We need a small angular air gripper for the catalogue: two pivoting fingers that close on a wire or thin rod, 1 to 3 mm thick, and centre it. Small shops and machine builders will put it on crimping and wire-end machines. They buy one or two at a time, bolt them on and expect them to run. Count on 1,000 a year. The wire can lie up to 15 mm off centre on one side and has to be led in as the gripper moves onto it. When the air goes off, the gripper must let go by itself. Users set the speed on the gripper with a screwdriver.

Supply is 0.25 to 0.6 MPa. At 0.5 MPa I want 0.31 N m at each finger and a 100 g payload. It runs at 180 cycles a minute, from -10 to 60 C. Bare fingers must swing from 15 degrees open to 5 degrees past parallel, because some buyers fit their own jaws, with two M3 screws 7 mm apart. Keep the body within 50 x 35 x 27 mm, the length with jaws under 100 mm and the mass under 140 g. Brackets have two holes 24 mm apart, 24.5 mm from our rear face. They take M4 screws into either broad face, or M3 screws right through the body. At the back there is a 17 mm spigot, 1.5 mm long. Air comes through a standard M5 fitting with a 4 mm stud. Standard 6.2 mm cylinder switches must slide into a T-slot.

It should cost us no more than 110 euros to make, jaws included. We are a small turning and milling shop, with laser cutting, hardening and coating bought in. There is 3,000 euros for tooling, all told, and one person at the bench with hand tools and a small press.

**Design reasoning**

**What the wire and the air supply ask for**

The moment and the self-opening pull against each other. A return spring strong enough to open a greased gripper takes force from the grip, most of all at 0.25 MPa. At 0.5 MPa, 0.31 N m at a notch 28.8 mm from the pivot is 310 / 28.8 = 10.8 N. A right-angled notch in each jaw turns that into four flank forces of 7.6 N. With oily metal at a friction of 0.1 they hold 3 N along the wire, three times the weight of 100 g.

**Decisions**

1. **Two pistons in one 16 mm bore.** Air enters between them.
   - Each has π/4 × (16² − 6²) = 173 mm², or 86 N at 0.5 MPa. Piston B goes rearward and pulls both fingers' forks on 8 mm arms. Piston A goes forward and pushes their heels on arms of about 4.8 mm.
   - With 32 N of spring, each finger gets ((86 − 32) × 8 + 86 × 4.8) / 2 = 420 to 430 N mm before friction.
   - A single piston on the same 8 mm arm would need a bore of nearly 20 mm. The bracket's M3 through holes have their inner edges 10.3 mm from the axis, so about 0.4 mm of wall would remain. With 16 mm there is 2.3 mm.

2. **One centre pin keeps the fingers in step.** Piston B's stem passes through piston A and carries a 2.98 mm pin with a roller on each side.
   - Each finger's fork is a 2.25 mm leaf on one face, so the two forks lap over the stem. One finger shape, turned over, serves both sides and halves the set-ups, which helps the cost.
   - Rollers of 4.58 mm run in forks of 4.6 mm, because play here is multiplied by 28.8 / 8 = 3.6 at the notch.
   - At 0.6 MPa each fork carries most with the jaws open, (104 − 20) / (2 × cos 15°) = 43 N. Its prong bends most about 1.7 mm from the pin's axis, where it is 1.7 x 2.25 mm: 43 × 1.7 × 6 / (2.25 × 1.7²) = 67 MPa, low for hardened 420, which yields above 1,000 MPa.

3. **A spring opens it.** Double action would need air to let go.
   - The stainless spring has 1.1 mm wire and 3.5 working coils, about 4.4 N/mm. Pressed from 15.4 to 10.8 mm it gives 20 N with the jaws open, and about 32 N shut.
   - Reckoned at piston B's travel, 103 to 111 mm of seal lip at an estimated 0.05 N/mm drags under 6 N. After a dwell it may be three times that, still less than 32 N.
   - At 0.25 MPa piston B has 43 − 32 = 11 N left before drag.

4. **Teeth that pass into each other.** Solid V jaws would have to meet on a 1 mm wire, so their notches could be only 0.7 mm deep. A 3 mm wire touches such a flank 1.06 mm above its root, so it would ride on the edges.
   - Each jaw therefore has two single-tooth plates, one turned over, with the order reversed on the other jaw. The notch closes to nothing at −3.6 degrees.
   - The plates are 2 mm thick and the teeth 1.4 mm, which leaves 0.6 mm between neighbouring teeth and 0.3 mm to the holder's deck and the nose plate.
   - All four are one laser-cut part. That serves the cost better than eroding two solid jaws.

5. **A guide nose on one jaw.** A third plate under the near stack carries a curved ramp. With the jaws open its tip stands about 21 mm off centre, and its rear edge stays behind the notch, so it never holds the wire.

6. **Holders with a shoulder.** The M3 holes have 0.4 mm of clearance, so screws alone would not place the notches. A shoulder on each holder butts on the finger's tip and sets both notches equally far from their pivots.

7. **An extruded body.** The two T-slots would be slow to mill in 1,000 bodies. A small extrusion die should fit the tooling budget and gives them in every length sawn.
   - The wall between bore and slot is 3.0 mm. A 1.4 mm air passage runs through it with 0.8 mm on each side.
   - In the 1.6 mm of metal left beside the passage, the hoop stress at 0.6 MPa is 0.6 × 16 / (2 × 1.6) = 3 MPa.

8. **Speed needle in the body.** Air passes a slim cone in a 1 mm hole. Lifts of 0.09 to 0.15 mm should suit 180 cycles a minute, an estimate to be tested. The same needle slows the opening too, since the air leaves the way it came.
   - An M3 button-head screw beside the needle overlaps its head by 0.65 mm and stops it flush with the body. There 1.4 mm of thread still holds, and the seal is still 0.8 mm inside.
   - Without that screw the thread would let go 1.8 mm out from the setting. The seal would leave its bore about 0.4 mm sooner, but the escaping air could still drive the needle at the user, with at most the 9.5 N that 0.6 MPa gives on 4.5 mm.

9. **Seals never meet a sharp edge.** The bore has 30 degree ramps at both ends, the retaining ring's groove lies in a wider recess, and the air inlet opens in a ramped scallop 0.7 mm deep.

**Making the pieces**

- Body: 6063-T6, extruded, sawn, machined from six sides, hard anodised.
- Fingers: stainless 420, milled, hardened at hub and fork, ground. They turn directly on ground 420 shafts of 2.97 mm.
- Piston A: 7075-T6. Piston B: 6061-T6. Both are turned and hard anodised; A is also milled to a yoke.
- Stem: stainless 303, turned and milled, ground where it seals.
- Centre pin and all rollers: 100Cr6, turned, hardened, ground.
- Holders: 42CrMo4, milled, a mirrored pair.
- Tooth and nose plates: stainless 420, laser cut, reamed, hardened; the teeth are then ground to 1.4 mm.
- Cap: turned from acetal rod, since a mould does not fit the budget.
- Needle and exhaust plug: brass, turned, nickel plated.
- Bumper (rubber) and label (PET): cut on steel-rule dies. Spring: coiled from stainless 304.
- Bought: lip seals, O-rings, split ring magnet, retaining ring, E-ring, roller pins, dowels, screws and the ball that shuts the cross passage.

There are no cables on the gripper. The one hose goes to an outside 3/2 valve.

**Assembly**

1. Blow out the passages, where tapped holes run into the cross passage, then press in the ball.
2. Fit both seals to piston A. Press the stem into piston B and add magnet, seal and bumper.
3. Slide piston A onto the stem. Add rollers, centre pin and E-ring.
4. Slide this group in from the front, because A's yoke is wider than the bore.
5. Pin the side rollers into the fingers. Hold the pistons at their open place with a mandrel from the rear.
6. Slide each finger in from the side, fork first, and swing it open. Push in its shaft and tighten the set screw to 0.6 N m.
7. Add spring, cap and retaining ring from the rear, then needle, its stop screw, exhaust plug and label.
8. Build the plates onto the holders. Push each holder against its shoulder and tighten its screws.
9. Cycle at 0.25 and 0.6 MPa and set the needle so that the teeth shut without a knock.

For service, the jaws come off with two screws each, and the spring comes out from the rear.

**Check against the brief**

- Moment 0.31 N m: to be tested. About 0.43 before friction, an estimated 0.35 after it.
- Payload 100 g: to be tested; 3 N of hold by calculation at 0.5 MPa.
- 0.25 to 0.6 MPa, and opening without air: to be tested. Both depend on the seals' drag, to be measured on the first lot.
- 180 cycles a minute, and -10 to 60 C: to be tested.
- Speed set by screwdriver: met, with a blade up to 3 mm wide. The stop screw ends the needle's travel while thread and seal still hold, so it cannot be screwed out with the air on.
- Wires of 1 to 3 mm: met. A 1 mm wire is held at about −2.2 degrees, before the teeth meet.
- Lead-in from 15 mm: the nose reaches 21 mm; sliding is to be tested.
- Swing: met with bare fingers, +15 to −5 degrees. With these jaws the last 1.4 degrees cannot be reached.
- Body: met, 44.6 x 32.3 x 23.7 mm with label and the stop screw's head, within 50 x 35 x 27. Length: met, about 90 mm with the jaws shut, under 100.
- Mass: met, 120 g against 140.
- Bracket holes (24 mm apart, 24.5 mm from the rear face), M5 fitting (5.7 mm of thread for the 4 mm stud) and M3 jaw holes (7 mm apart): met.
- Spigot: open. It ends only 0.1 mm short of the retaining ring, and the usual ±0.1 mm on each length can use that up. The ring must sit deeper, or both lengths be held closer.
- Switches: the T-slots fit, but M3 screws through the body block them from 22.8 mm forward of the rear face. A switch that fits behind the screws has yet to be chosen. The magnet's estimated 4 to 6 mT, against the 3 mT needed, is to be tested.
- One person with hand tools and a small press: the steps above ask for these and a mandrel; to be tried on the first lot.
- 110 euros and the tooling limit: not costed. Grinding, extrusion and coiling must be bought in too, so their prices and those of the dies are needed before release. The extrusion, the single finger shape, the common tooth plate and the turned cap serve both limits.

Other weak spots: the rear M4 threads sit 25 mm apart on a diagonal, because on the centre line they would break into recess or T-slots, so an adapter drilled on the centre line will not fit. The slot has no dust cover; if trials on a crimping machine show clippings getting in, one must be added. The linkage does not lock, so a lost air supply drops the wire.

design.py (build123d, millimetres) builds the pieces and their assembly, and ends with product, the parts list, where each made piece names the folder of its shop programs. Its other words: bodies: what moves as one, the first standing still; joins: how the copies of a body hold; joints: a tree, each at 0 in the pose drawn; holds_by: the pair that keeps a setting, or hand, or load; flexible: thin and springy; stops: copies that meet at the end of a range; loops: pins that close a linkage; followers: pushed along until they touch; springs: their two ends; order: each copy with the way it comes from, and how far; show: about six seconds of the product at work; stands: false if it is held, hung or bolted down; mounted: what a wall, door or bench holds; along: threaded on before the wire is fixed; yearly: how many are made in a year; spec: the ratings, loads, sizes and flows of such a product; turn: leaves its place by turning; drives: what moves each axis; tools: tool points with their payload.

FILE: design.py
"""Air between two pistons drives them apart. Piston B draws the fingers' forks back by the centre pin
piston A pushes their heels forward by the side rollers, and both shut the jaws. A spring opens them."""
from math import acos, cos, degrees, pi, radians, sin, tan

from build123d import *


# Threads: pitch and tap drill (ISO metric coarse; the needle's M2.5 is fine)
M2, M2_5, M3, M4, M5 = 2, 2.5, 3, 4, 5
PITCH = {M2: 0.4, M2_5: 0.35, M3: 0.5, M4: 0.7, M5: 0.8}
CORE = {M2: 1.6, M2_5: 2.15, M3: 2.5, M4: 3.3, M5: 4.2}
M2_CLEAR, M3_CLEAR = 2.4, 3.4
DRILL_POINT = 140
EDGE, FINE_EDGE = 0.3, 0.15
BORE_RAMP, STEM_RAMP = 30, 15  # slopes of the lead-ins that seals pass

# Body. It and all that lies in the bore have Z forward from the rear face, Y across and X up.
BODY_L, BODY_W, BODY_T, BODY_R = 44.6, 30.6, 23.6, 0.4
BORE = 16
MOUTH_D = 16.7
SLOT_W, SLOT_DEPTH, SLOT_LEAD = 8, 13.5, 0.4
SLOT_FLOOR = BODY_L - SLOT_DEPTH
GROOVE_MOUTH, GROOVE_LIP, GROOVE_R = 5.2, 1, 0.4
GROOVE_W, GROOVE_DEPTH = 6.4, 4.3  # T-slot for standard 6.2 mm cylinder switches
RECESS_D, RECESS_DEPTH = 17, 3.4  # 17 H9 after anodising; it takes a spigot 1.5 long behind the retaining ring
RING_GROOVE_D, RING_GROOVE_W, RING_Z = 17.8, 1.1, 1.6  # DIN 472 groove for a 17 bore
PIVOT_Z, PIVOT_Y, PIVOT_D, PIVOT_SINK = 40.7, 8, 3, 3.8
FACE_HOLE_Z, FACE_HOLE_Y, FACE_SINK = 24.5, 12, 4.8
MOUNT_THREAD, REAR_DRILL, MOUNT_SINK = 8, 10.1, 4.4
REAR_HOLE_X, REAR_HOLE_Y = 7.5, -10  # 25 apart on a diagonal, clear of the recess and the switch grooves
SIDE_HOLE_Z, SIDE_HOLE_X, SIDE_THREAD, SIDE_DRILL = 30, 8, 6.5, 8.2
LOCK_X, LOCK_THREAD, LOCK_DRILL, LOCK_L, M3_SINK = -8, 7.6, 7.8, 4, 3.3
PORT_X, PORT_Z, VENT_Z, PORT_SINK, VENT_SINK = 6.7, 18.5, 7, 5.2, 6  # M5 x 0.8 ports
PORT_THREAD, VENT_THREAD, PORT_DRILL = 5.7, 6.2, 7.5  # the supply port takes the 4 mm stud of an ISO 16030 M5 fitting
DUCT_D, DUCT_Y, DUCT_DEPTH, INLET_DEPTH = 1.4, -9.5, 16.6, 12.6  # air passages
SCALLOP_D, SCALLOP_DEPTH = 10, 0.7  # sinks the inlet's edge below the lip of a passing seal
BALL_D, BALL_SEAT_D, BALL_SEAT_DEPTH, BALL_DEPTH = 2.5, 2.45, 2.7, 1.4  # shuts the cross passage
GLAND_D, GLAND_SINK = 4.5, 5
GLAND_DEPTH, NEEDLE_TAP, NEEDLE_ROOM, ORIFICE_D = 3, 5.8, 7, 1  # the needle's cone seats before its collar or thread
STOP_SCREW_Z, STOP_SCREW_THREAD, STOP_SCREW_DRILL = 14.1, 6.5, 7.5  # this screw's head overlaps the needle's and keeps it in
LABEL_W, LABEL_L, LABEL_T, LABEL_R, LABEL_Z = 26.5, 16.5, 0.1, 1, 10.4

# Finger, holder and plates have X from the pivot to the tip and Y outward.
OPEN, SHUT = 15, -5
FINGER_L, FINGER_W, FINGER_T = 21.8, 7, 7.92
FINGER_HOLES = (11.6, 18.6)
HEEL_X, HEEL_Y, HEEL_R, FINGER_FILLET = 3.8, 6.6, 1.6, 1.6
SIDE_ROLLER_AT, SIDE_ROLLER_D, SIDE_ROLLER_L, CLEVIS_W = (-2, 4.8), 4.4, 3.8, 4
ROLLER_BORE, PIN_D, PIN_SEAT_D, ROLLER_PIN_L = 2.1, 2, 1.98, 7.8
CLEVIS_AT, CLEVIS_D = (-6.2, 8.3), 16  # the keyseat cutter's arc behind the roller
HUB_BACK, FORK_X, FORK_W, FORK_ROOT, FORK_TIP = -3.2, -0.7, 4.6, -7.6, -9
PRONG_W, PRONG_R, FORK_T, LEAF_R = 1.5, 1, 2.25, 0.5
SHAFT_D, SHAFT_L = 2.97, 23.2
HOLDER_START, HOLDER_STEP, HOLDER_END = 7, 22.8, 34.8
HOLDER_LEG, HOLDER_T, HOLDER_TIP_Y, HOLDER_DROP = 2.8, 2, 3.1, 7.8
STOP_L, STOP_W, STOP_H, STOP_Y = 0.8, 3.2, 1, -2.9  # the holder's shoulder against the finger's tip
PLATE_T, PLATE_L = 2, HOLDER_END - HOLDER_STEP
NOTCH_X = (HOLDER_STEP + HOLDER_END) / 2
NOTCH_Y, TOOTH_ANGLE, TOOTH_R = -6.2, 45, 1.5
TEETH_MEET = -3.6  # finger angle at which the notches have closed to nothing
GULLET_Y, GULLET_R = -1.6, 1  # room under the deck for the facing tooth's tip
TOOTH_T, TOOTH_STEP_Y = 1.4, -1.4  # the teeth are thinned to clear the layers above and below
DOWEL_D, DOWEL_OFFSET, DOWEL_SEAT_D, DOWEL_HOLE = 1.5, 4, 1.48, 1.55
NOSE_POINT, NOSE_BELLY, NOSE_HEEL = (22.6, HOLDER_TIP_Y), (15.3, -4.1), (6.6, -10.8)  # from the notch's middle
NOSE_TIP_R, NOSE_HEEL_R, NOSE_ROOT_R = 1.9, 2.6, 3

# Pistons and what they carry
PISTON_D, SEAL_ROOT, SEAL_GROOVE_W = 15.9, 13, 2.5  # grooves for miniature pneumatic U-cups of 1.5 section
CUP_L, CUP_HEEL, CUP_LIP, CUP_SPREAD, CUP_PLAY = 2.1, 0.8, 0.35, 0.1, 0.1  # only the thin lips touch
STEM_BORE, STEM_D, STEM_SEAT_D = 6, 5.96, 6.03
CENTRE_BORE, LINK_PLAY = 3, 0.02  # ground fits of pin, rollers and forks keep the fingers in step
CENTRE_PIN_D, CENTRE_ROLLER_D, CENTRE_ROLLER_L = CENTRE_BORE - LINK_PLAY, FORK_W - LINK_PLAY, 2.6
PIN_HEAD_D, PIN_HEAD_L = 4.5, 0.8
CLIP_GROOVE_D, CLIP_GROOVE_W, CLIP_D, CLIP_T, PIN_TAIL = 2.3, 0.65, 6, 0.6, 1  # DIN 6799 size 2.3
TONGUE_D, TONGUE_T, TONGUE_L, TONGUE_NOSE, TONGUE_R = 5.2, 3, 7.5, 2.8, 2
PIN_END_PLAY = 0.2
PIN_GRIP = TONGUE_T + 2 * CENTRE_ROLLER_L + PIN_END_PLAY
PISTON_B_FRONT, PISTON_B_L, B_SKIRT_L, B_NOSE_D, B_SEAL_Z, B_POCKET = 20.4, 10.7, 8.3, 14, 4.7, 6.5
MAGNET_Z, MAGNET_GROOVE_W = 0.8, 3.1
MAGNET_L, MAGNET_BORE, MAGNET_D, MAGNET_SPLIT = 3, 12.5, 15.7, 0.5
FLANGE_D, FLANGE_L = 10.5, 0.8
BUMPER_D, BUMPER_T, BUMPER_SEAT_D, BUMPER_SEAT = 12.4, 1.5, 12, 0.8
A_SEAL_Z, ROD_SEAL_Z, ROD_GROOVE_D = 1.2, 1.2, 9
WAIST_D, WAIST_Z, WAIST_L = 11, 4.7, 3
DISH_D, DISH_FLOOR_D, DISH_DEPTH = 15.2, 11.2, 2
YOKE_D, YOKE_T, YOKE_L, YOKE_FLAT = 27.6, 7.7, 3, 3.3  # its ends lie open in the slot
SPRING_D, SPRING_WIRE, SPRING_COILS, SPRING_FREE, SPRING_POCKET_D = 10.5, 1.1, 3.5, 15.4, 10.9
CAP_D, CAP_RIM, CAP_FLOOR, CAP_BOSS_D = 15.9, 3.7, 2, 14
CAP_FLANGE_D, CAP_FLANGE_L = 16.9, 0.8
CAP_SEAL_Z, CAP_GROOVE_W, CAP_SEAL_ROOT = 1.7, 1.3, 14.4
RING_T, RING_BACK, RING_LUG, RING_EYE = 1, 2.1, 3.9, 1.7  # DIN 472 17 x 1

# Speed needle and exhaust plug have Z inward from the slotted face.
NEEDLE_SUNK, NEEDLE_HEAD_D, NEEDLE_SLANT = 0.4, 4.4, 40
NEEDLE_HEAD_L, NEEDLE_SEAL_Z, NEEDLE_GROOVE_W, NEEDLE_SEAL_ROOT = 2.1, 0.8, 1, 3.2
NEEDLE_COLLAR_D, NEEDLE_RELIEF_D, NEEDLE_RELIEF_L, NEEDLE_THREAD_END = 4.2, 2, 0.85, 4.4
NEEDLE_NECK_D, NEEDLE_TIP_D, NEEDLE_CONE, NEEDLE_LIFT = 1.3, 0.7, 12, 0.15
PLUG_SLANT = 55
PLUG_L, BREATHER_D = 5.5, 0.8
NEEDLE_SLOT, PLUG_SLOT = (1, 0.5), (1, 0.6)  # width and depth


def pin_station(angle):
    """The centre pin's distance from the rear face at this finger angle."""
    return PIVOT_Z + PIVOT_Y * tan(radians(angle)) + FORK_X / cos(radians(angle))


def yoke_station(angle):
    """The distance from the rear face at which the side rollers touch piston A."""
    x, y = SIDE_ROLLER_AT
    return PIVOT_Z + x * cos(radians(angle)) - y * sin(radians(angle)) - SIDE_ROLLER_D / 2


def point_length(d):
    """The length of a drill's point."""
    return d / 2 / tan(radians(DRILL_POINT / 2))


def ramp_length(large, small, slope=BORE_RAMP):
    """The length of a lead-in between two diameters."""
    return (large - small) / 2 / tan(radians(slope))


STROKE_B = round(pin_station(OPEN) - pin_station(SHUT), 2)
STROKE_A = round(yoke_station(SHUT) - yoke_station(OPEN), 2)
PISTON_B_REAR = PISTON_B_FRONT - PISTON_B_L
PISTON_A_REAR = PISTON_B_FRONT - BUMPER_SEAT + BUMPER_T
PISTON_A_L = round(yoke_station(OPEN) - PISTON_A_REAR, 2)
STEM_REAR = PISTON_B_REAR + B_POCKET - FLANGE_L
STEM_SEAT_END = PISTON_B_FRONT - BUMPER_SEAT - STEM_REAR
STEM_PIN_Z = round(pin_station(OPEN) - STEM_REAR, 2)
STEM_L = STEM_PIN_Z + TONGUE_NOSE
STEM_RAMP_Z = STEM_L - TONGUE_L - ramp_length(STEM_D, TONGUE_D, STEM_RAMP)
CAP_REAR = RING_Z + RING_T
CAP_L = PISTON_B_REAR - STROKE_B - CAP_REAR
SPRING_REAR = CAP_REAR + CAP_FLOOR
SPRING_FITTED = STEM_REAR - SPRING_REAR
CENTRE_PIN_L = PIN_HEAD_L + PIN_GRIP + CLIP_GROOVE_W + PIN_TAIL
ORIFICE_DEPTH = NEEDLE_ROOM + point_length(CORE[M2_5] - ORIFICE_D)
NEEDLE_CONE_L = ramp_length(NEEDLE_NECK_D, NEEDLE_TIP_D, NEEDLE_CONE)
NEEDLE_L = round(ORIFICE_DEPTH - NEEDLE_LIFT - NEEDLE_SUNK + ramp_length(ORIFICE_D, NEEDLE_TIP_D, NEEDLE_CONE), 2)
SCALLOP_AT = Vector((SCALLOP_D - BORE) / 2 - SCALLOP_DEPTH, 0, PORT_Z).rotate(Axis.Z, degrees(acos(2 * PORT_X / BORE)))

BASE = (Align.CENTER, Align.CENTER, Align.MIN)
HANGING = (Align.CENTER, Align.CENTER, Align.MAX)


def drilled(d, depth):
    """A blind hole with the drill's point, at the current locations."""
    Cylinder(d / 2, depth, align=HANGING, mode=Mode.SUBTRACT)
    with Locations((0, 0, -depth)):
        Cone(0, d / 2, point_length(d), align=HANGING, mode=Mode.SUBTRACT)


def sunk(d, depth, mouth):
    """A hole with a 90 degree lead-in, at the current locations."""
    CounterSinkHole(d / 2, mouth / 2, depth, 90)


def half_section(*corners):
    """The half section of a round piece, from (diameter, z) corners."""
    with BuildSketch(Plane.XZ) as section:
        Polygon(*[(d / 2, z) for d, z in corners], align=None)
    return section.sketch


def groove(inner, outer, z, width):
    """Cuts a square groove between two diameters."""
    revolve(half_section((inner, z), (outer, z), (outer, z + width), (inner, z + width)), Axis.Z, mode=Mode.SUBTRACT)


def barrel(d, start, end, edge=EDGE):
    """The corners of an outside diameter with a chamfer at each end."""
    return [(d - 2 * edge, start), (d, start + edge), (d, end - edge), (d - 2 * edge, end)]


def corners_at(sketch, *points):
    """The sketch's corners nearest to these points."""
    return [sketch.vertices().sort_by_distance((*p, 0))[0] for p in points]


def body_section():
    """The extruded section, with a switch groove in each narrow side."""
    side = BODY_W / 2
    flank = [(GROOVE_W / 2, side - GROOVE_DEPTH), (GROOVE_W / 2, side - GROOVE_LIP),
             (GROOVE_MOUTH / 2, side - GROOVE_LIP), (GROOVE_MOUTH / 2, side)]
    with BuildSketch() as section:
        RectangleRounded(BODY_T, BODY_W, BODY_R)
        with PolarLocations(0, 2):
            Polygon(*flank, *[(-x, y) for x, y in reversed(flank)], align=None, mode=Mode.SUBTRACT)
        fillet(section.vertices().group_by(lambda v: round(abs(v.Y), 3))[0], GROOVE_R)
    return section.sketch


def on_side(side, x, z):
    """A place on a narrow side of the body, facing out; the ports are on side -1."""
    return Location((x, side * BODY_W / 2, z), (-90 * side, 0, 0))


def on_face(face, y, z):
    """A place on a broad face of the body, facing out; the label is on face 1."""
    return Location((face * BODY_T / 2, y, z), (0, 90 * face, 0))


def make_body():
    with BuildPart() as body:
        extrude(body_section(), BODY_L)
        # Cylinder: the recess and the mouth are wider than the seals, which first touch on a ramp
        revolve(half_section((0, 0), (RECESS_D + 2 * EDGE, 0), (RECESS_D, EDGE), (RECESS_D, RECESS_DEPTH),
                             (BORE, RECESS_DEPTH + ramp_length(RECESS_D, BORE)), (BORE, SLOT_FLOOR - ramp_length(MOUTH_D, BORE)),
                             (MOUTH_D, SLOT_FLOOR), (MOUTH_D, BODY_L - EDGE), (MOUTH_D + 2 * EDGE, BODY_L), (0, BODY_L)),
                Axis.Z, mode=Mode.SUBTRACT)
        groove(BORE, RING_GROOVE_D, RING_Z, RING_GROOVE_W)
        # The inlet opens in a scallop that is ramped both ways
        with Locations(Pos(SCALLOP_AT), Pos(SCALLOP_AT) * Rot(180, 0, 0)):
            Cone(SCALLOP_D / 2, SCALLOP_D / 4, ramp_length(SCALLOP_D, SCALLOP_D / 2), align=BASE, mode=Mode.SUBTRACT)
        # Finger slot, with lead-ins for the yoke at the front and for the fingers at the sides
        with Locations((0, 0, SLOT_FLOOR)):
            Box(SLOT_W, BODY_W, SLOT_DEPTH, align=BASE, mode=Mode.SUBTRACT)
        with BuildSketch(Plane.XZ):
            with Locations([(s * SLOT_W / 2, BODY_L) for s in (1, -1)]):
                RegularPolygon(SLOT_LEAD, 4)
        extrude(amount=BODY_W / 2, both=True, mode=Mode.SUBTRACT)
        with BuildSketch(Plane.XY.offset(SLOT_FLOOR)):
            with GridLocations(SLOT_W, BODY_W, 2, 2):
                RegularPolygon(SLOT_LEAD, 4)
        extrude(amount=SLOT_DEPTH, mode=Mode.SUBTRACT)
        # Lever shafts and their set screws
        with Locations([on_face(f, s * PIVOT_Y, PIVOT_Z) for f in (1, -1) for s in (1, -1)]):
            sunk(PIVOT_D, BODY_T / 2, PIVOT_SINK)
        with Locations([on_side(s, LOCK_X, PIVOT_Z) for s in (1, -1)]):
            sunk(M3, LOCK_THREAD, M3_SINK)
            drilled(CORE[M3], LOCK_DRILL)
        # M4 mounting threads: broad faces (their cores cross the grooves ahead of the switches), rear face, far side
        with Locations([on_face(f, s * FACE_HOLE_Y, FACE_HOLE_Z) for f in (1, -1) for s in (1, -1)]):
            sunk(M4, MOUNT_THREAD, FACE_SINK)
            Hole(M3_CLEAR / 2, BODY_T / 2)
        with Locations([Location((s * REAR_HOLE_X, s * REAR_HOLE_Y, 0), (180, 0, 0)) for s in (1, -1)]):
            sunk(M4, MOUNT_THREAD, MOUNT_SINK)
            drilled(CORE[M4], REAR_DRILL)
        with Locations([on_side(1, s * SIDE_HOLE_X, SIDE_HOLE_Z) for s in (1, -1)]):
            sunk(M4, SIDE_THREAD, MOUNT_SINK)
            drilled(CORE[M4], SIDE_DRILL)
        # Air goes from the supply port down the cross passage, into the room under the needle's thread, and past its cone
        with Locations(on_side(-1, PORT_X, PORT_Z)):
            sunk(M5, PORT_THREAD, PORT_SINK)
            drilled(CORE[M5], PORT_DRILL)
        with Locations(on_face(-1, DUCT_Y, PORT_Z)):
            drilled(BALL_SEAT_D, BALL_SEAT_DEPTH)
            sunk(BALL_SEAT_D, BALL_SEAT_DEPTH, BALL_SEAT_D + 2 * EDGE)
            drilled(DUCT_D, DUCT_DEPTH)
        with Locations(on_side(-1, -PORT_X, PORT_Z)):
            sunk(GLAND_D, GLAND_DEPTH, GLAND_SINK)
            Hole(M2_5 / 2, NEEDLE_TAP)
            drilled(CORE[M2_5], NEEDLE_ROOM)
            drilled(ORIFICE_D, INLET_DEPTH)
        with Locations(on_side(-1, -PORT_X, STOP_SCREW_Z)):
            sunk(M3, STOP_SCREW_THREAD, M3_SINK)
            drilled(CORE[M3], STOP_SCREW_DRILL)
        # The spring room breathes through the second port
        with Locations(on_side(-1, -PORT_X, VENT_Z)):
            sunk(M5, VENT_THREAD, VENT_SINK)
            drilled(CORE[M5], PORT_DRILL)
            drilled(DUCT_D, INLET_DEPTH)
    return body.part


def finger_outline(fork_w=FORK_W):
    """A bell crank: the finger along X, the roller's heel outboard, the fork inboard."""
    half = FINGER_W / 2
    front, back = FORK_X + FORK_W / 2 + PRONG_W, FORK_X - FORK_W / 2 - PRONG_W
    heel_back = SIDE_ROLLER_AT[0] - (HEEL_Y - SIDE_ROLLER_AT[1])
    with BuildSketch() as outline:
        Polygon((FINGER_L, -half), (FINGER_L, half), (HEEL_X, half), (HEEL_X, HEEL_Y), (heel_back, HEEL_Y),
                (heel_back, SIDE_ROLLER_AT[1]), (HUB_BACK, 0), (back, FORK_ROOT), (back, FORK_TIP),
                (front, FORK_TIP), (front, -half), align=None)
        fillet(corners_at(outline, (HEEL_X, half), (front, -half), (HUB_BACK, 0)), FINGER_FILLET)
        fillet(corners_at(outline, (heel_back, HEEL_Y)), HEEL_R)
        fillet(corners_at(outline, (HEEL_X, HEEL_Y), (back, FORK_TIP), (front, FORK_TIP)), PRONG_R)
        with Locations((FORK_X, FORK_TIP)):
            SlotCenterToCenter(2 * (FORK_ROOT - FORK_TIP), fork_w, rotation=90, mode=Mode.SUBTRACT)
        chamfer(corners_at(outline, *[(FORK_X + s * fork_w / 2, FORK_TIP) for s in (1, -1)]), EDGE + (FORK_W - fork_w) / 2)
    return outline.sketch


def make_finger():
    with BuildPart() as finger:
        extrude(finger_outline(), FINGER_T / 2, both=True)
        # The fork is a leaf on one face, so that the two fingers lap over the stem's tongue
        with BuildSketch(Plane.YZ):
            with Locations((-FINGER_W / 2, FINGER_T / 2 - FORK_T)):
                RectangleRounded(FINGER_L, FINGER_T, LEAF_R, align=Align.MAX)
        extrude(amount=FINGER_L / 2, both=True, mode=Mode.SUBTRACT)
        sides = finger.faces().sort_by(Axis.Z)
        chamfer(sides[0].edges() + sides[-1].edges(), EDGE)
        # Clevis of the side roller
        with Locations(CLEVIS_AT):
            Cylinder(CLEVIS_D / 2, CLEVIS_W, mode=Mode.SUBTRACT)
        with Locations(Location((*SIDE_ROLLER_AT, -FINGER_T / 2), (180, 0, 0))):
            sunk(PIN_SEAT_D, FINGER_T, PIN_D + 2 * FINE_EDGE)
        with Locations(Pos(0, 0, FINGER_T / 2), Rot(180, 0, 0) * Pos(0, 0, FINGER_T / 2)):
            sunk(PIVOT_D, FINGER_T, PIVOT_D + 2 * EDGE)
        # M3 threads for the holder
        with Locations([Location((x, 0, 0), (90, 0, 0)) for x in FINGER_HOLES]):
            Hole(M3 / 2)
    return finger.part


def make_lever_shaft():
    with BuildPart() as shaft:
        Cylinder(SHAFT_D / 2, SHAFT_L, align=BASE)
        chamfer(shaft.edges().filter_by(GeomType.CIRCLE), EDGE)
    return shaft.part


def make_roller(d, bore, length, edge):
    with BuildPart() as roller:
        Cylinder(d / 2, length, align=BASE)
        chamfer(roller.edges().filter_by(GeomType.CIRCLE), edge)
        with Locations(Pos(0, 0, length), Rot(180, 0, 0)):
            sunk(bore, length, bore + 2 * EDGE)
    return roller.part


def make_side_roller():
    return make_roller(SIDE_ROLLER_D, ROLLER_BORE, SIDE_ROLLER_L, EDGE)


def make_centre_roller():
    return make_roller(CENTRE_ROLLER_D, CENTRE_BORE, CENTRE_ROLLER_L, FINE_EDGE)


def make_centre_pin():
    with BuildPart() as pin:
        Cylinder(PIN_HEAD_D / 2, PIN_HEAD_L, align=BASE)
        Cylinder(CENTRE_PIN_D / 2, CENTRE_PIN_L, align=BASE)
        chamfer(pin.edges().sort_by(Axis.Z)[-1], EDGE)
        groove(CLIP_GROOVE_D, PIN_HEAD_D, PIN_HEAD_L + PIN_GRIP, CLIP_GROOVE_W)
    return pin.part


def make_piston_a():
    yoke = PISTON_A_L - YOKE_L
    floor = PISTON_A_L - DISH_DEPTH
    with BuildPart() as piston:
        # Skirt and yoke; the dish clears the fingers' forks
        revolve(half_section((STEM_BORE, EDGE), (STEM_BORE + 2 * EDGE, 0), (PISTON_D - 2 * EDGE, 0), (PISTON_D, EDGE),
                             (PISTON_D, yoke), (YOKE_D, yoke), (YOKE_D, PISTON_A_L), (DISH_D, PISTON_A_L),
                             (DISH_FLOOR_D, floor), (STEM_BORE, floor)), Axis.Z)
        groove(SEAL_ROOT, BORE, A_SEAL_Z, SEAL_GROOVE_W)
        groove(WAIST_D, BORE, WAIST_Z, WAIST_L)
        groove(STEM_D, ROD_GROOVE_D, ROD_SEAL_Z, SEAL_GROOVE_W)
        # Two flats leave a yoke that runs in the body's slot
        with Locations([(s * (YOKE_T + YOKE_D) / 2, 0, PISTON_A_L) for s in (1, -1)]):
            Box(YOKE_D, YOKE_D, YOKE_FLAT, align=HANGING, mode=Mode.SUBTRACT)
    return piston.part


def make_piston_b():
    seat = PISTON_B_L - BUMPER_SEAT
    with BuildPart() as piston:
        # The air comes in round the nose, which holds the bumper
        revolve(half_section((SPRING_POCKET_D, 0), *barrel(PISTON_D, 0, B_SKIRT_L), (B_NOSE_D, B_SKIRT_L),
                             (B_NOSE_D, PISTON_B_L), (BUMPER_SEAT_D + 2 * EDGE, PISTON_B_L),
                             (BUMPER_SEAT_D, PISTON_B_L - EDGE), (BUMPER_SEAT_D, seat), (STEM_BORE, seat),
                             (STEM_BORE, B_POCKET + EDGE), (STEM_BORE + 2 * EDGE, B_POCKET), (SPRING_POCKET_D, B_POCKET)), Axis.Z)
        groove(MAGNET_BORE, BORE, MAGNET_Z, MAGNET_GROOVE_W)
        groove(SEAL_ROOT, BORE, B_SEAL_Z, SEAL_GROOVE_W)
    return piston.part


def make_stem():
    with BuildPart() as stem:
        # Air and spring both press the flange against piston B.
        # The tongue and its shoulders pass through the seal without touching; the ramp behind them spreads its lip.
        revolve(half_section((0, 0), (FLANGE_D, 0), (FLANGE_D, FLANGE_L), (STEM_SEAT_D, FLANGE_L),
                             (STEM_SEAT_D, STEM_SEAT_END - FINE_EDGE), (STEM_D, STEM_SEAT_END), (STEM_D, STEM_RAMP_Z),
                             (TONGUE_D, STEM_L - TONGUE_L), (TONGUE_D, STEM_L), (0, STEM_L)), Axis.Z)
        fillet(stem.edges().sort_by(Axis.Z)[-1], TONGUE_R)
        with Locations([(s * (TONGUE_T + STEM_BORE) / 2, 0, STEM_L) for s in (1, -1)]):
            Box(STEM_BORE, STEM_BORE, TONGUE_L, align=HANGING, mode=Mode.SUBTRACT)
        with Locations([Location((s * TONGUE_T / 2, 0, STEM_PIN_Z), (0, 90 * s, 0)) for s in (1, -1)]):
            sunk(CENTRE_BORE, TONGUE_T, CENTRE_BORE + 2 * FINE_EDGE)
    return stem.part


def make_cap():
    with BuildPart() as cap:
        # The flange bears on the retaining ring; the boss seats the spring and stops piston B
        revolve(half_section((0, 0), (CAP_FLANGE_D - 2 * FINE_EDGE, 0), (CAP_FLANGE_D, FINE_EDGE),
                             (CAP_FLANGE_D, CAP_FLANGE_L), (CAP_D, CAP_FLANGE_L), (CAP_D, CAP_RIM - FINE_EDGE),
                             (CAP_D - 2 * FINE_EDGE, CAP_RIM), (CAP_BOSS_D, CAP_RIM), (CAP_BOSS_D, CAP_L),
                             (SPRING_POCKET_D, CAP_L), (SPRING_POCKET_D, CAP_FLOOR), (0, CAP_FLOOR)), Axis.Z)
        groove(CAP_SEAL_ROOT, RECESS_D, CAP_SEAL_Z, CAP_GROOVE_W)
    return cap.part


def make_needle():
    relief = NEEDLE_HEAD_L + NEEDLE_RELIEF_L
    with BuildPart() as needle:
        # The slim cone meters the air; the seal's friction keeps the setting
        revolve(half_section((0, 0), (NEEDLE_HEAD_D - 2 * FINE_EDGE, 0), (NEEDLE_HEAD_D, FINE_EDGE),
                             (NEEDLE_HEAD_D, NEEDLE_SEAL_Z), (NEEDLE_COLLAR_D, NEEDLE_SEAL_Z),
                             (NEEDLE_COLLAR_D, NEEDLE_HEAD_L), (NEEDLE_RELIEF_D, NEEDLE_HEAD_L), (NEEDLE_RELIEF_D, relief),
                             (M2_5, relief), (M2_5, NEEDLE_THREAD_END - FINE_EDGE), (M2_5 - 2 * FINE_EDGE, NEEDLE_THREAD_END),
                             (NEEDLE_NECK_D, NEEDLE_THREAD_END), (NEEDLE_NECK_D, NEEDLE_L - NEEDLE_CONE_L),
                             (NEEDLE_TIP_D, NEEDLE_L), (0, NEEDLE_L)), Axis.Z)
        groove(NEEDLE_SEAL_ROOT, GLAND_D, NEEDLE_SEAL_Z, NEEDLE_GROOVE_W)
        Box(GLAND_D, *NEEDLE_SLOT, align=BASE, mode=Mode.SUBTRACT)
    return needle.part


def make_exhaust_plug():
    with BuildPart() as plug:
        revolve(half_section((BREATHER_D, 0), *barrel(M5, 0, PLUG_L), (BREATHER_D, PLUG_L)), Axis.Z)
        Box(VENT_SINK, *PLUG_SLOT, align=BASE, mode=Mode.SUBTRACT)
    return plug.part


def holder_outline():
    inner, outer = -FINGER_W / 2, FINGER_W / 2 + HOLDER_LEG
    with BuildSketch() as outline:
        Polygon((HOLDER_START, inner), (HOLDER_END, inner), (HOLDER_END, HOLDER_TIP_Y), (HOLDER_STEP, HOLDER_TIP_Y),
                (HOLDER_STEP, outer), (HOLDER_START, outer), align=None)
    return outline.sketch


def stop_outline():
    with BuildSketch() as outline:
        with Locations((FINGER_L, STOP_Y)):
            Rectangle(STOP_L, STOP_W, align=Align.MIN)
    return outline.sketch


def make_near_holder():
    with BuildPart() as holder:
        # The deck lies on the finger and carries the plates; the leg is screwed to the finger's outer side
        with BuildSketch(Plane.XY.offset(FINGER_T / 2)):
            add(holder_outline())
        extrude(amount=HOLDER_T)
        chamfer(holder.edges().group_by(Axis.Z)[-1], EDGE)
        with Locations((HOLDER_START, FINGER_W / 2, FINGER_T / 2)):
            Box(HOLDER_STEP - HOLDER_START, HOLDER_LEG, HOLDER_DROP, align=(Align.MIN, Align.MIN, Align.MAX))
        with Locations([Location((x, FINGER_W / 2, 0), (90, 0, 0)) for x in FINGER_HOLES]):
            Hole(M3_CLEAR / 2)
        # The shoulder butts on the finger's tip, which sets both notches equally far from their pivots
        with BuildSketch(Plane.XY.offset(FINGER_T / 2)):
            add(stop_outline())
        extrude(amount=-STOP_H)
        # One screw and two dowels fix the plates from below, as on the far jaw
        with Locations(Location((NOTCH_X, 0, FINGER_T / 2), (180, 0, 0))):
            Hole(M2 / 2)
            with GridLocations(2 * DOWEL_OFFSET, 0, 2, 1):
                sunk(DOWEL_SEAT_D, HOLDER_T, DOWEL_D + 2 * FINE_EDGE)
    return holder.part


def make_far_holder():
    with BuildPart() as holder:
        mirror(make_near_holder(), Plane.XY)
    return holder.part


def tooth_outline():
    """One flank of the notch; a second plate, turned over, gives the other.
    Behind the notch the edge falls away to a gullet, so that empty jaws land flank on flank with their tips free."""
    half = PLATE_L / 2
    point = (half, NOTCH_Y - half * tan(radians(TOOTH_ANGLE)))
    root = ((NOTCH_Y - GULLET_Y) / tan(radians(TOOTH_ANGLE - 2 * TEETH_MEET)), GULLET_Y)
    with BuildSketch() as outline:
        Polygon((half, HOLDER_TIP_Y), (-half, HOLDER_TIP_Y), (-half, GULLET_Y), root, (0, NOTCH_Y), point, align=None)
        fillet(corners_at(outline, point), TOOTH_R)
        fillet(corners_at(outline, root), GULLET_R)
    return outline.sketch


def nose_outline():
    """A curved ramp that leads the wire in; its rear edge stays behind the notch."""
    half, inner = PLATE_L / 2, -FINGER_W / 2
    root = (NOSE_HEEL[0] + (NOSE_HEEL[1] - inner) / tan(radians(TOOTH_ANGLE)), inner)
    with BuildSketch() as outline:
        with BuildLine():
            Polyline(NOSE_POINT, (-half, HOLDER_TIP_Y), (-half, inner), root, NOSE_HEEL)
            ThreePointArc(NOSE_HEEL, NOSE_BELLY, NOSE_POINT)
        make_face()
        fillet(corners_at(outline, NOSE_POINT), NOSE_TIP_R)
        fillet(corners_at(outline, NOSE_HEEL), NOSE_HEEL_R)
        fillet(corners_at(outline, root), NOSE_ROOT_R)
    return outline.sketch


def make_plate(outline):
    with BuildPart() as plate:
        extrude(outline, PLATE_T / 2, both=True)
        Hole(M2_CLEAR / 2)
        with Locations(Pos(0, 0, PLATE_T / 2), Rot(180, 0, 0) * Pos(0, 0, PLATE_T / 2)):
            with GridLocations(2 * DOWEL_OFFSET, 0, 2, 1):
                sunk(DOWEL_HOLE, PLATE_T, DOWEL_HOLE + 2 * EDGE)
    return plate.part


def make_tooth_plate():
    with BuildPart() as plate:
        add(make_plate(tooth_outline()))
        with Locations([(0, TOOTH_STEP_Y, s * (TOOTH_T + PLATE_T) / 2) for s in (1, -1)]):
            Box(PLATE_L, PLATE_L, PLATE_T, align=(Align.CENTER, Align.MAX, Align.CENTER), mode=Mode.SUBTRACT)
    return plate.part


def make_nose_plate():
    return make_plate(nose_outline())


def make_label():
    with BuildPart() as label:
        with BuildSketch():
            RectangleRounded(LABEL_L, LABEL_W, LABEL_R)
        extrude(amount=LABEL_T)
    return label.part


def make_sleeve(outer, inner, length):
    with BuildPart() as sleeve:
        Cylinder(outer / 2, length, align=BASE)
        Hole(inner / 2)
    return sleeve.part


def make_bumper():
    return make_sleeve(BUMPER_D, STEM_BORE, BUMPER_T)


def make_spring():
    return make_sleeve(SPRING_D, SPRING_D - 2 * SPRING_WIRE, SPRING_FITTED)


# Bought parts

def make_magnet():
    with BuildPart() as magnet:
        add(make_sleeve(MAGNET_D, MAGNET_BORE, MAGNET_L))
        Box(MAGNET_D, MAGNET_SPLIT, MAGNET_L, align=(Align.MIN, Align.CENTER, Align.MIN), mode=Mode.SUBTRACT)
    return magnet.part


def make_o_ring(bore, cord):
    with BuildPart() as ring:
        Torus((bore + cord) / 2, cord / 2)
    return ring.part


def make_u_cup(inner, outer):
    """A lip seal for the gap between two diameters, unloaded; its lips point along Z, toward the air."""
    def lip(d, way):
        return [(d - 2 * way * CUP_PLAY, 0), (d - 2 * way * CUP_PLAY, CUP_HEEL), (d + 2 * way * CUP_SPREAD, CUP_L - CUP_LIP),
                (d, CUP_L), (d + 2 * way * (CUP_SPREAD - CUP_LIP), CUP_L), (d - 2 * way * (CUP_PLAY + CUP_LIP), CUP_HEEL)]

    with BuildPart() as seal:
        revolve(half_section(*lip(outer, 1), *reversed(lip(inner, -1))), Axis.Z)
    return seal.part


def make_ball():
    with BuildPart() as ball:
        Sphere(BALL_D / 2)
    return ball.part


def make_dowel(d, length):
    with BuildPart() as dowel:
        Cylinder(d / 2, length, align=BASE)
        chamfer(dowel.edges().filter_by(GeomType.CIRCLE), d / 10)
    return dowel.part


def make_cap_screw(length, head_d=3.8, key=1.5, edge=0.2):
    """ISO 4762 M2."""
    with BuildPart() as screw:
        Cylinder(head_d / 2, M2, align=BASE)
        Cylinder(M2 / 2, length, align=HANGING)
        rims = screw.edges().filter_by(GeomType.CIRCLE).sort_by(Axis.Z)
        chamfer([rims[0], rims[-1]], edge)
        with BuildSketch(Plane.XY.offset(M2)):
            RegularPolygon(key / 2, 6, major_radius=False)
        extrude(amount=-M2 / 2, mode=Mode.SUBTRACT)
    return screw.part


def make_button_screw(length, head_d=5.7, head_h=1.65, rim=0.4, crown_d=3, key=2, tip=0.35):
    """ISO 7380 M3."""
    with BuildPart() as screw:
        with BuildSketch(Plane.XZ):
            with BuildLine():
                Polyline((crown_d / 2, head_h), (0, head_h), (0, -length), (M3 / 2 - tip, -length), (M3 / 2, tip - length),
                         (M3 / 2, 0), (head_d / 2, 0), (head_d / 2, rim))
                RadiusArc((head_d / 2, rim), (crown_d / 2, head_h), -key)
            make_face()
        revolve(axis=Axis.Z)
        with BuildSketch(Plane.XY.offset(head_h)):
            RegularPolygon(key / 2, 6, major_radius=False)
        extrude(amount=-0.6 * key, mode=Mode.SUBTRACT)
    return screw.part


def make_set_screw(key=1.5, tip=0.35):
    """ISO 4026 M3."""
    with BuildPart() as screw:
        Cylinder(M3 / 2, LOCK_L, align=HANGING)
        chamfer(screw.edges().sort_by(Axis.Z)[0], tip)
        with BuildSketch():
            RegularPolygon(key / 2, 6, major_radius=False)
        extrude(amount=-key, mode=Mode.SUBTRACT)
    return screw.part


def make_e_ring(gap=1.9):
    with BuildPart() as ring:
        with BuildSketch():
            Circle(CLIP_D / 2)
            Circle(CLIP_GROOVE_D / 2, mode=Mode.SUBTRACT)
            Rectangle(CLIP_D, gap, align=(Align.MIN, Align.CENTER), mode=Mode.SUBTRACT)
        extrude(amount=CLIP_T)
    return ring.part


def make_retaining_ring(eccentric=0.4, lug_angle=30):
    lug_circle = (RING_GROOVE_D - RING_LUG) / 2 - FINE_EDGE
    with BuildPart() as ring:
        with BuildSketch():
            Circle(RING_GROOVE_D / 2)
            with Locations((eccentric, 0)):
                Circle(RING_GROOVE_D / 2 - RING_BACK + eccentric, mode=Mode.SUBTRACT)
            gap = RING_GROOVE_D * tan(radians(lug_angle))
            Polygon((0, 0), (RING_GROOVE_D, -gap), (RING_GROOVE_D, gap), align=None, mode=Mode.SUBTRACT)
            with PolarLocations(lug_circle, 2, -lug_angle, 4 * lug_angle):
                Circle(RING_LUG / 2)
                Circle(RING_EYE / 2, mode=Mode.SUBTRACT)
        extrude(amount=RING_T)
    return ring.part


AXIS_HEIGHT = BODY_T / 2


def in_bore(z):
    """A place on the bore's axis, z from the rear face."""
    return Location((-z, 0, AXIS_HEIGHT), (0, -90, 0))


def on_centre_pin(height):
    return Pos(-pin_station(OPEN), 0, AXIS_HEIGHT + height)


def in_stack(side, depth, x=0):
    """An upright place at a jaw's notch, so far under the holder's deck; side -1 is the near jaw."""
    return Pos(-PIVOT_Z, side * PIVOT_Y, AXIS_HEIGHT + FINGER_T / 2 - depth) * Rot(0, 0, 180 - side * OPEN) * Pos(NOTCH_X + x, 0)


def spot(place):
    return [round(v, 3) for v in place.position]

BODY = in_bore(0)
NEAR = Pos(-PIVOT_Z, -PIVOT_Y, AXIS_HEIGHT) * Rot(0, 0, 180 + OPEN)
FAR = Pos(-PIVOT_Z, PIVOT_Y, AXIS_HEIGHT) * Rot(0, 0, 180 - OPEN) * Rot(180, 0, 0)
SUPPLY_PORT = BODY * on_side(-1, PORT_X, PORT_Z)
NEEDLE = BODY * on_side(-1, -PORT_X, PORT_Z) * Rot(0, 0, NEEDLE_SLANT - 90) * Rot(180, 0, 0) * Pos(0, 0, NEEDLE_SUNK)
PLUG = BODY * on_side(-1, -PORT_X, VENT_Z) * Rot(0, 0, PLUG_SLANT - 90) * Rot(180, 0, 0)

if __name__ == "__main__":
    finger, shaft, tooth, set_screw = make_finger(), make_lever_shaft(), make_tooth_plate(), make_set_screw()
    side_roller, centre_roller, roller_pin = make_side_roller(), make_centre_roller(), make_dowel(PIN_D, ROLLER_PIN_L)
    piston_seal, holder_screw = make_u_cup(SEAL_ROOT, BORE), make_button_screw(8)
    long_dowel, short_dowel = make_dowel(DOWEL_D, 8), make_dowel(DOWEL_D, 6)
    holder_seats = [Location((x, FINGER_W / 2 + HOLDER_LEG, 0), (-90, 0, 0)) for x in FINGER_HOLES]
    lock_depth = BODY_W / 2 - PIVOT_Y - SHAFT_D / 2 - LOCK_L
    assembly = Compound(children=[
        BODY * make_body(),  # Body-1
        Pos(-LABEL_Z, 0, BODY_T) * make_label(),  # Label-1
        BODY * on_face(-1, DUCT_Y, PORT_Z) * Pos(0, 0, -BALL_DEPTH) * make_ball(),  # Passage ball-1
        NEEDLE * make_needle(),  # Speed needle-1
        NEEDLE * Pos(0, 0, NEEDLE_SEAL_Z + NEEDLE_GROOVE_W / 2) * make_o_ring(3, 0.8),  # Needle seal-1
        BODY * on_side(-1, -PORT_X, STOP_SCREW_Z) * make_button_screw(6),  # Stop screw-1
        PLUG * make_exhaust_plug(),  # Exhaust plug-1
        in_bore(RING_Z) * make_retaining_ring(),  # Retaining ring-1
        in_bore(CAP_REAR) * make_cap(),  # Cap-1
        in_bore(CAP_REAR + CAP_SEAL_Z + CAP_GROOVE_W / 2) * make_o_ring(14, 1),  # Cap seal-1
        in_bore(SPRING_REAR) * make_spring(),  # Spring-1
        in_bore(PISTON_B_REAR) * make_piston_b(),  # Piston B-1
        in_bore(PISTON_B_REAR + MAGNET_Z) * make_magnet(),  # Magnet-1
        in_bore(PISTON_B_REAR + B_SEAL_Z) * piston_seal,  # Piston seal-1
        in_bore(PISTON_B_FRONT - BUMPER_SEAT) * make_bumper(),  # Bumper-1
        in_bore(STEM_REAR) * make_stem(),  # Stem-1
        in_bore(PISTON_A_REAR) * make_piston_a(),  # Piston A-1
        in_bore(PISTON_A_REAR + A_SEAL_Z + SEAL_GROOVE_W) * Rot(180, 0, 0) * piston_seal,  # Piston seal-2
        in_bore(PISTON_A_REAR + ROD_SEAL_Z + SEAL_GROOVE_W) * Rot(180, 0, 0) * make_u_cup(STEM_BORE, ROD_GROOVE_D),  # Stem seal-1
        on_centre_pin(PIN_GRIP / 2 + PIN_HEAD_L) * Rot(180, 0, 0) * make_centre_pin(),  # Centre pin-1
        on_centre_pin(-TONGUE_T / 2 - CENTRE_ROLLER_L) * centre_roller,  # Centre roller-1
        on_centre_pin(TONGUE_T / 2) * centre_roller,  # Centre roller-2
        on_centre_pin(-PIN_GRIP / 2 - CLIP_T) * make_e_ring(),  # E ring-1
        *[Pos(-PIVOT_Z, s * PIVOT_Y, AXIS_HEIGHT - SHAFT_L / 2) * shaft for s in (-1, 1)],  # Lever shaft
        *[BODY * on_side(s, LOCK_X, PIVOT_Z) * Pos(0, 0, -lock_depth) * set_screw for s in (-1, 1)],  # Set screw
        *[jaw * finger for jaw in (NEAR, FAR)],  # Finger
        *[jaw * Pos(*SIDE_ROLLER_AT, -SIDE_ROLLER_L / 2) * side_roller for jaw in (NEAR, FAR)],  # Side roller
        *[jaw * Pos(*SIDE_ROLLER_AT, -ROLLER_PIN_L / 2) * roller_pin for jaw in (NEAR, FAR)],  # Roller pin
        NEAR * make_near_holder(),  # Near holder-1
        FAR * make_far_holder(),  # Far holder-1
        *[jaw * seat * holder_screw for jaw in (NEAR, FAR) for seat in holder_seats],  # Holder screw
        in_stack(-1, 0.5 * PLATE_T) * tooth,  # Tooth plate-1
        in_stack(-1, 1.5 * PLATE_T) * Rot(0, 180, 0) * tooth,  # Tooth plate-2
        in_stack(1, 0.5 * PLATE_T) * Rot(0, 0, 180) * tooth,  # Tooth plate-3
        in_stack(1, 1.5 * PLATE_T) * Rot(180, 0, 0) * tooth,  # Tooth plate-4
        in_stack(-1, 2.5 * PLATE_T) * make_nose_plate(),  # Nose plate-1
        *[in_stack(-1, 3 * PLATE_T, s * DOWEL_OFFSET) * long_dowel for s in (-1, 1)],  # Long dowel
        *[in_stack(1, 2 * PLATE_T, s * DOWEL_OFFSET) * short_dowel for s in (-1, 1)],  # Short dowel
        in_stack(-1, 3 * PLATE_T) * Rot(180, 0, 0) * make_cap_screw(8),  # Long plate screw-1
        in_stack(1, 2 * PLATE_T) * Rot(180, 0, 0) * make_cap_screw(6),  # Short plate screw-1
    ])

# At 0.5 MPa each piston gives 86 N. Less the spring's 31 N, on arms of 8 and 4.8 mm, that is 0.43 N m a finger,
# and about 0.35 after the friction of seals and pivots; the rating is 0.31 N m, or 11 N at the notch.
# Vented, the spring gives 32 N with the jaws shut and 20 N open. It drags 103 to 111 mm of greased lip, at an estimated
# 0.05 N/mm: under 6 N running, and 17 N at three times that after a dwell. At 0.25 MPa piston B keeps 8 N on the forks.
PISTON_AREA = pi / 4 * (BORE ** 2 - STEM_BORE ** 2)
RATED_MPA, TOP_MPA, RATED_MOMENT = 0.5, 0.6, 310
GRIP = round(pin_station(OPEN) - pin_station(TEETH_MEET), 2)
NEEDLE_SHUT, NEEDLE_OPEN = 360 * NEEDLE_LIFT / PITCH[M2_5], -360 * NEEDLE_SUNK / PITCH[M2_5]  # on its seat; against the stop screw
REARWARD, FORWARD, UP, DOWN, PORT_SIDE, FAR_SIDE = [1, 0, 0], [-1, 0, 0], [0, 0, 1], [0, 0, -1], [0, -1, 0], [0, 1, 0]
NEAR_OUT, FAR_OUT = ([sin(radians(OPEN)), s * cos(radians(OPEN)), 0] for s in (-1, 1))
NEAR_AHEAD, FAR_AHEAD = ([-cos(radians(OPEN)), s * sin(radians(OPEN)), 0] for s in (-1, 1))


def put(way, travel, *copies):
    return {"put": list(copies), "from": way, "travel": travel}


def thread(d, place, start, end, male=True):
    return {"male": male, "d": d, "pitch": PITCH[d], "from": spot(place * Pos(0, 0, start)), "to": spot(place * Pos(0, 0, end))}


product = {
    "name": "Angular air gripper, 16 mm bore, single acting, with wire-centring jaws",
    "yearly": 1000,  # estimated, for the gripper with these jaws
    "pieces": {
        "Body": {"folder": "body", "material": "aluminium 6063-T6", "finish": "anodised aluminium",
                 "threads": [thread(M2_5, on_side(-1, -PORT_X, PORT_Z), -GLAND_DEPTH, -NEEDLE_TAP, male=False),
                             thread(M5, on_side(-1, -PORT_X, VENT_Z), 0, -VENT_THREAD, male=False),
                             thread(M5, on_side(-1, PORT_X, PORT_Z), 0, -PORT_THREAD, male=False)]},
        "Finger": {"folder": "finger", "material": "stainless steel 420", "finish": "blackened steel"},
        "Lever shaft": {"folder": "lever_shaft", "material": "stainless steel 420", "finish": "steel"},
        "Piston A": {"folder": "piston_a", "material": "aluminium 7075-T6", "finish": "anodised aluminium"},
        "Piston B": {"folder": "piston_b", "material": "aluminium 6061-T6", "finish": "anodised aluminium"},
        "Stem": {"folder": "stem", "material": "stainless steel 303", "finish": "stainless steel"},
        "Centre pin": {"folder": "centre_pin", "material": "bearing steel 100Cr6", "finish": "steel"},
        "Centre roller": {"folder": "centre_roller", "material": "bearing steel 100Cr6", "finish": "steel"},
        "Side roller": {"folder": "side_roller", "material": "bearing steel 100Cr6", "finish": "steel"},
        "Bumper": {"folder": "bumper", "material": "rubber NBR", "finish": "black rubber"},
        "Spring": {"folder": "spring", "material": "stainless steel 304", "finish": "stainless steel"},  # spring-hard wire
        "Cap": {"folder": "cap", "material": "acetal (POM)", "finish": "black plastic"},
        "Speed needle": {"folder": "speed_needle", "material": "brass C360", "finish": "nickel",
                         "threads": [thread(M2_5, Pos(), NEEDLE_HEAD_L + NEEDLE_RELIEF_L, NEEDLE_THREAD_END)]},
        "Exhaust plug": {"folder": "exhaust_plug", "material": "brass C360", "finish": "nickel",
                         "threads": [thread(M5, Pos(), 0, PLUG_L)]},
        "Near holder": {"folder": "near_holder", "material": "alloy steel 42CrMo4", "finish": "blackened steel"},
        "Far holder": {"folder": "far_holder", "material": "alloy steel 42CrMo4", "finish": "blackened steel"},
        "Tooth plate": {"folder": "tooth_plate", "material": "stainless steel 420", "finish": "stainless steel"},
        "Nose plate": {"folder": "nose_plate", "material": "stainless steel 420", "finish": "stainless steel"},
        "Label": {"folder": "label", "material": "PET", "finish": "#d2d2cc plastic"},
        # The magnet gives 6 to 4 mT at 1 to 2 mm above a groove's floor; a cylinder switch needs 3.
        "Magnet": {"bought": "rubber-bonded split ring magnet 15.7 x 12.5 x 3, axial, Br 0.25 T", "material": "rubber NBR",
                   "finish": "black rubber", "grams": 0.75},  # ferrite powder in rubber
        "Piston seal": {"bought": "low-friction pneumatic U-cup lip seal 13 x 16 x 2.1, NBR 70 Shore A",
                        "material": "rubber NBR", "finish": "black rubber", "grams": 0.11},
        "Stem seal": {"bought": "low-friction pneumatic U-cup lip seal 6 x 9 x 2.1, NBR 70 Shore A",
                      "material": "rubber NBR", "finish": "black rubber", "grams": 0.06},
        "Cap seal": {"bought": "ORING 14x1", "material": "rubber NBR"},
        "Needle seal": {"bought": "ORING 3x0.8", "material": "rubber NBR"},
        "Retaining ring": {"bought": "DIN 472 internal circlip 17 x 1", "material": "spring steel", "finish": "nickel",
                           "grams": 0.7, "flexible": True},
        "E ring": {"bought": "DIN6799 2.3"},
        "Passage ball": {"bought": "BALL 2.5"},
        "Roller pin": {"bought": "needle roller DIN 5402 2 x 7.8, hardened and ground", "material": "bearing steel 100Cr6",
                       "finish": "steel", "grams": 0.2},
        # All screws, and the exhaust plug, go in with medium thread locker; the set screws are tightened to 0.6 N m.
        "Set screw": {"bought": "ISO4026 M3x4", "finish": "blackened steel"},
        "Holder screw": {"bought": "ISO7380 M3x8", "finish": "zinc steel"},
        "Stop screw": {"bought": "ISO7380 M3x6", "finish": "zinc steel"},
        "Long plate screw": {"bought": "ISO4762 M2x8", "finish": "blackened steel"},
        "Short plate screw": {"bought": "ISO4762 M2x6", "finish": "zinc steel"},
        "Long dowel": {"bought": "ISO2338 1.5x8", "finish": "blackened steel"},
        "Short dowel": {"bought": "ISO2338 1.5x6"},
    },
    "bodies": {
        "body": ["Body-1"],
        "piston B": ["Piston B-1", "Stem-1", "Magnet-1", "Piston seal-1", "Bumper-1", "Centre pin-1", "E ring-1"],
        "piston A": ["Piston A-1", "Piston seal-2", "Stem seal-1"],
        "near jaw": ["Finger-1", "Roller pin-1", "Near holder-1", "Holder screw-1", "Holder screw-2", "Tooth plate-1",
                     "Tooth plate-2", "Nose plate-1", "Long dowel-1", "Long dowel-2", "Long plate screw-1"],
        "far jaw": ["Finger-2", "Roller pin-2", "Far holder-1", "Holder screw-3", "Holder screw-4", "Tooth plate-3",
                    "Tooth plate-4", "Short dowel-1", "Short dowel-2", "Short plate screw-1"],
        "near side roller": ["Side roller-1"],
        "far side roller": ["Side roller-2"],
        "lower centre roller": ["Centre roller-1"],
        "upper centre roller": ["Centre roller-2"],
        "needle": ["Speed needle-1", "Needle seal-1"],
    },
    "joins": [
        ["Label-1", "Body-1", "glue"],
        ["Passage ball-1", "Body-1", "press"],
        ["Retaining ring-1", "Body-1", "snap"],
        ["Magnet-1", "Piston B-1", "snap"],
        ["Stem-1", "Piston B-1", "press"],
        ["Bumper-1", "Piston B-1", "press"],
        *[[f"Roller pin-{n}", f"Finger-{n}", "press"] for n in (1, 2)],
        *[[f"Long dowel-{n}", "Near holder-1", "press"] for n in (1, 2)],
        *[[f"Short dowel-{n}", "Far holder-1", "press"] for n in (1, 2)],
    ],
    # The ranges are the bare gripper's, which end with piston B on the cap. The notches close 0.2 mm of stroke sooner,
    # so that the thinnest wire still gets the full grip.
    "joints": [
        {"name": "piston B", "type": "slide", "on": "body", "moves": "piston B", "at": spot(in_bore(PISTON_B_FRONT)),
         "axis": REARWARD, "range": [0, STROKE_B]},
        {"name": "piston A", "type": "slide", "on": "body", "moves": "piston A", "at": spot(in_bore(PISTON_A_REAR)),
         "axis": FORWARD, "range": [0, STROKE_A]},
        {"name": "near finger", "type": "hinge", "on": "body", "moves": "near jaw", "at": spot(NEAR), "axis": DOWN,
         "range": [0, OPEN - SHUT]},
        {"name": "far finger", "type": "hinge", "on": "body", "moves": "far jaw", "at": spot(FAR), "axis": UP,
         "range": [0, OPEN - SHUT]},
        *[{"name": f"{name} side roller", "type": "hinge", "on": f"{name} jaw", "moves": f"{name} side roller",
           "at": spot(jaw * Pos(*SIDE_ROLLER_AT)), "axis": UP} for name, jaw in (("near", NEAR), ("far", FAR))],
        *[{"name": f"{name} centre roller", "type": "hinge", "on": "piston B", "moves": f"{name} centre roller",
           "at": spot(on_centre_pin(s * (TONGUE_T + CENTRE_ROLLER_L) / 2)), "axis": UP}
          for name, s in (("lower", -1), ("upper", 1))],
        {"name": "throttle", "type": "screw", "on": "body", "moves": "needle", "at": spot(NEEDLE), "axis": FAR_SIDE,
         "pitch": PITCH[M2_5], "range": [NEEDLE_OPEN, NEEDLE_SHUT], "holds_by": ["Needle seal-1", "Body-1"]},
    ],
    "loops": [
        {"type": "slot", "between": ["near jaw", "upper centre roller"], "at": spot(on_centre_pin((FINGER_T - FORK_T) / 2)),
         "axis": UP, "along": NEAR_OUT},
        {"type": "slot", "between": ["far jaw", "lower centre roller"], "at": spot(on_centre_pin((FORK_T - FINGER_T) / 2)),
         "axis": UP, "along": FAR_OUT},
    ],
    # Air, not a spring, keeps piston A against both side rollers; when it is vented they push it back
    "followers": [{"joint": "piston A", "between": ["Piston A-1", "Side roller-1"], "toward": 1}],
    "stops": [
        {"joint": "piston B", "at": 0, "between": ["Bumper-1", "Piston A-1"]},
        {"joint": "piston B", "at": GRIP, "between": ["Tooth plate-1", "Tooth plate-3"]},
        {"joint": "throttle", "at": NEEDLE_OPEN, "between": ["Speed needle-1", "Stop screw-1"]},
    ],
    "springs": [{"copy": "Spring-1", "from": ["body", spot(in_bore(SPRING_REAR))], "to": ["piston B", spot(in_bore(STEM_REAR))]}],
    # The only supply is air, 0.25 to 0.6 MPa from an outside 3/2 valve, at the M5 port. No switch or cable is fitted.
    "drives": [{"joint": "piston B", "by": ["Body-1", "Piston B-1"], "rated": round(PISTON_AREA * RATED_MPA),
                "peak": round(PISTON_AREA * TOP_MPA), "speed": 50, "brake": False}],
    "tools": [{"on": "Tooth plate-1", "at": spot(NEAR * Pos(NOTCH_X, NOTCH_Y, FINGER_T / 2 - PLATE_T)), "payload_kg": 0.1}],
    "order": [
        {"put": ["Body-1"]},
        put(DOWN, 6, "Passage ball-1"),
        {"group": "front piston", "steps": [
            {"put": ["Piston A-1"]},
            put(REARWARD, 8, "Stem seal-1"),
            put(REARWARD, 8, "Piston seal-2")]},
        {"group": "pistons", "steps": [
            {"put": ["Piston B-1"]},
            put(REARWARD, 40, "Stem-1"),
            put(REARWARD, 8, "Magnet-1"),
            put(FORWARD, 35, "Piston seal-1"),
            put(FORWARD, 35, "Bumper-1"),
            put(FORWARD, 35, "@front piston"),
            put(UP, 8, "Centre roller-2"),
            put(UP, 14, "Centre pin-1"),
            put(DOWN, 8, "Centre roller-1"),
            put(FORWARD, 6, "E ring-1")]},
        put(FORWARD, 40, "@pistons"),
        *[{"group": f"finger {n}", "steps": [
            {"put": [f"Finger-{n}"]},
            put(REARWARD, 8, f"Side roller-{n}"),
            put(way, 12, f"Roller pin-{n}")]} for n, way in ((1, UP), (2, DOWN))],
        # A mandrel in the rear of the bore stops the pistons at their open place.
        # Each finger slides in square from the side, fork first, and swings open about its centre roller.
        {**put(PORT_SIDE, 22, "@finger 1"), "turn": {"at": spot(on_centre_pin(0)), "axis": DOWN, "angle": OPEN}},
        put(UP, 26, "Lever shaft-1"),
        {**put(FAR_SIDE, 22, "@finger 2"), "turn": {"at": spot(on_centre_pin(0)), "axis": UP, "angle": OPEN}},
        put(UP, 26, "Lever shaft-2"),
        put(PORT_SIDE, 8, "Set screw-1"),
        put(FAR_SIDE, 8, "Set screw-2"),
        put(REARWARD, 18, "Spring-1"),
        {"group": "cap", "steps": [{"put": ["Cap-1"]}, put(FORWARD, 8, "Cap seal-1")]},
        put(REARWARD, 12, "@cap"),
        put(REARWARD, 6, "Retaining ring-1"),
        {"group": "needle", "steps": [{"put": ["Speed needle-1"]}, put(FAR_SIDE, 10, "Needle seal-1")]},
        put(PORT_SIDE, 12, "@needle"),
        put(PORT_SIDE, 12, "Stop screw-1"),
        put(PORT_SIDE, 8, "Exhaust plug-1"),
        put(UP, 5, "Label-1"),
        {"group": "near tooling", "steps": [
            {"put": ["Near holder-1"]},
            put(DOWN, 12, "Long dowel-1", "Long dowel-2"),
            *[put(DOWN, 12, copy) for copy in ("Tooth plate-1", "Tooth plate-2", "Nose plate-1", "Long plate screw-1")]]},
        # Each holder slides down its finger to the shoulder, and is held there while its screws are tightened
        put(NEAR_AHEAD, 20, "@near tooling"),
        put(NEAR_OUT, 14, "Holder screw-1", "Holder screw-2"),
        {"group": "far tooling", "steps": [
            {"put": ["Far holder-1"]},
            put(DOWN, 12, "Short dowel-1", "Short dowel-2"),
            *[put(DOWN, 12, copy) for copy in ("Tooth plate-3", "Tooth plate-4", "Short plate screw-1")]]},
        put(FAR_AHEAD, 20, "@far tooling"),
        put(FAR_OUT, 14, "Holder screw-3", "Holder screw-4"),
    ],
    "show": [{"move": {"piston B": travel}, "seconds": seconds}
             for travel, seconds in ((GRIP, 1.4), (GRIP, 0.6), (0, 1.2), (GRIP, 0.6), (0, 0.6), (GRIP, 0.6), (0, 1))],
    "stands": False,
    "mounted": ["Body-1"],
    "spec": {
        "grams": 120,
        "mates": [["Body-1", "M5"], ["Body-1", "M4"]],
        "work": [{"drive": "piston B", "by": "fluid", "out": "near finger", "travel": OPEN - SHUT,
                  "newtons": RATED_MOMENT, "rated": round(PISTON_AREA * RATED_MPA)}],
        # The top pressure gives 16 to 19 N at the notch
        "loads": [{"in": "Body-1", "bar": 10 * TOP_MPA},
                  {"on": "Tooth plate-1", "newtons": 20, "way": NEAR_OUT},
                  {"on": "Tooth plate-3", "newtons": 20, "way": FAR_OUT}],
        "flows": [{"of": "air", "bar": 10 * TOP_MPA, "in": spot(SUPPLY_PORT * Pos(0, 0, -1)),
                   "out": spot(in_bore(PORT_Z) * Pos((BORE + B_NOSE_D) / 4, 0)),
                   "open": {"throttle": NEEDLE_OPEN}, "shut": {"throttle": NEEDLE_SHUT}}],
    },
}
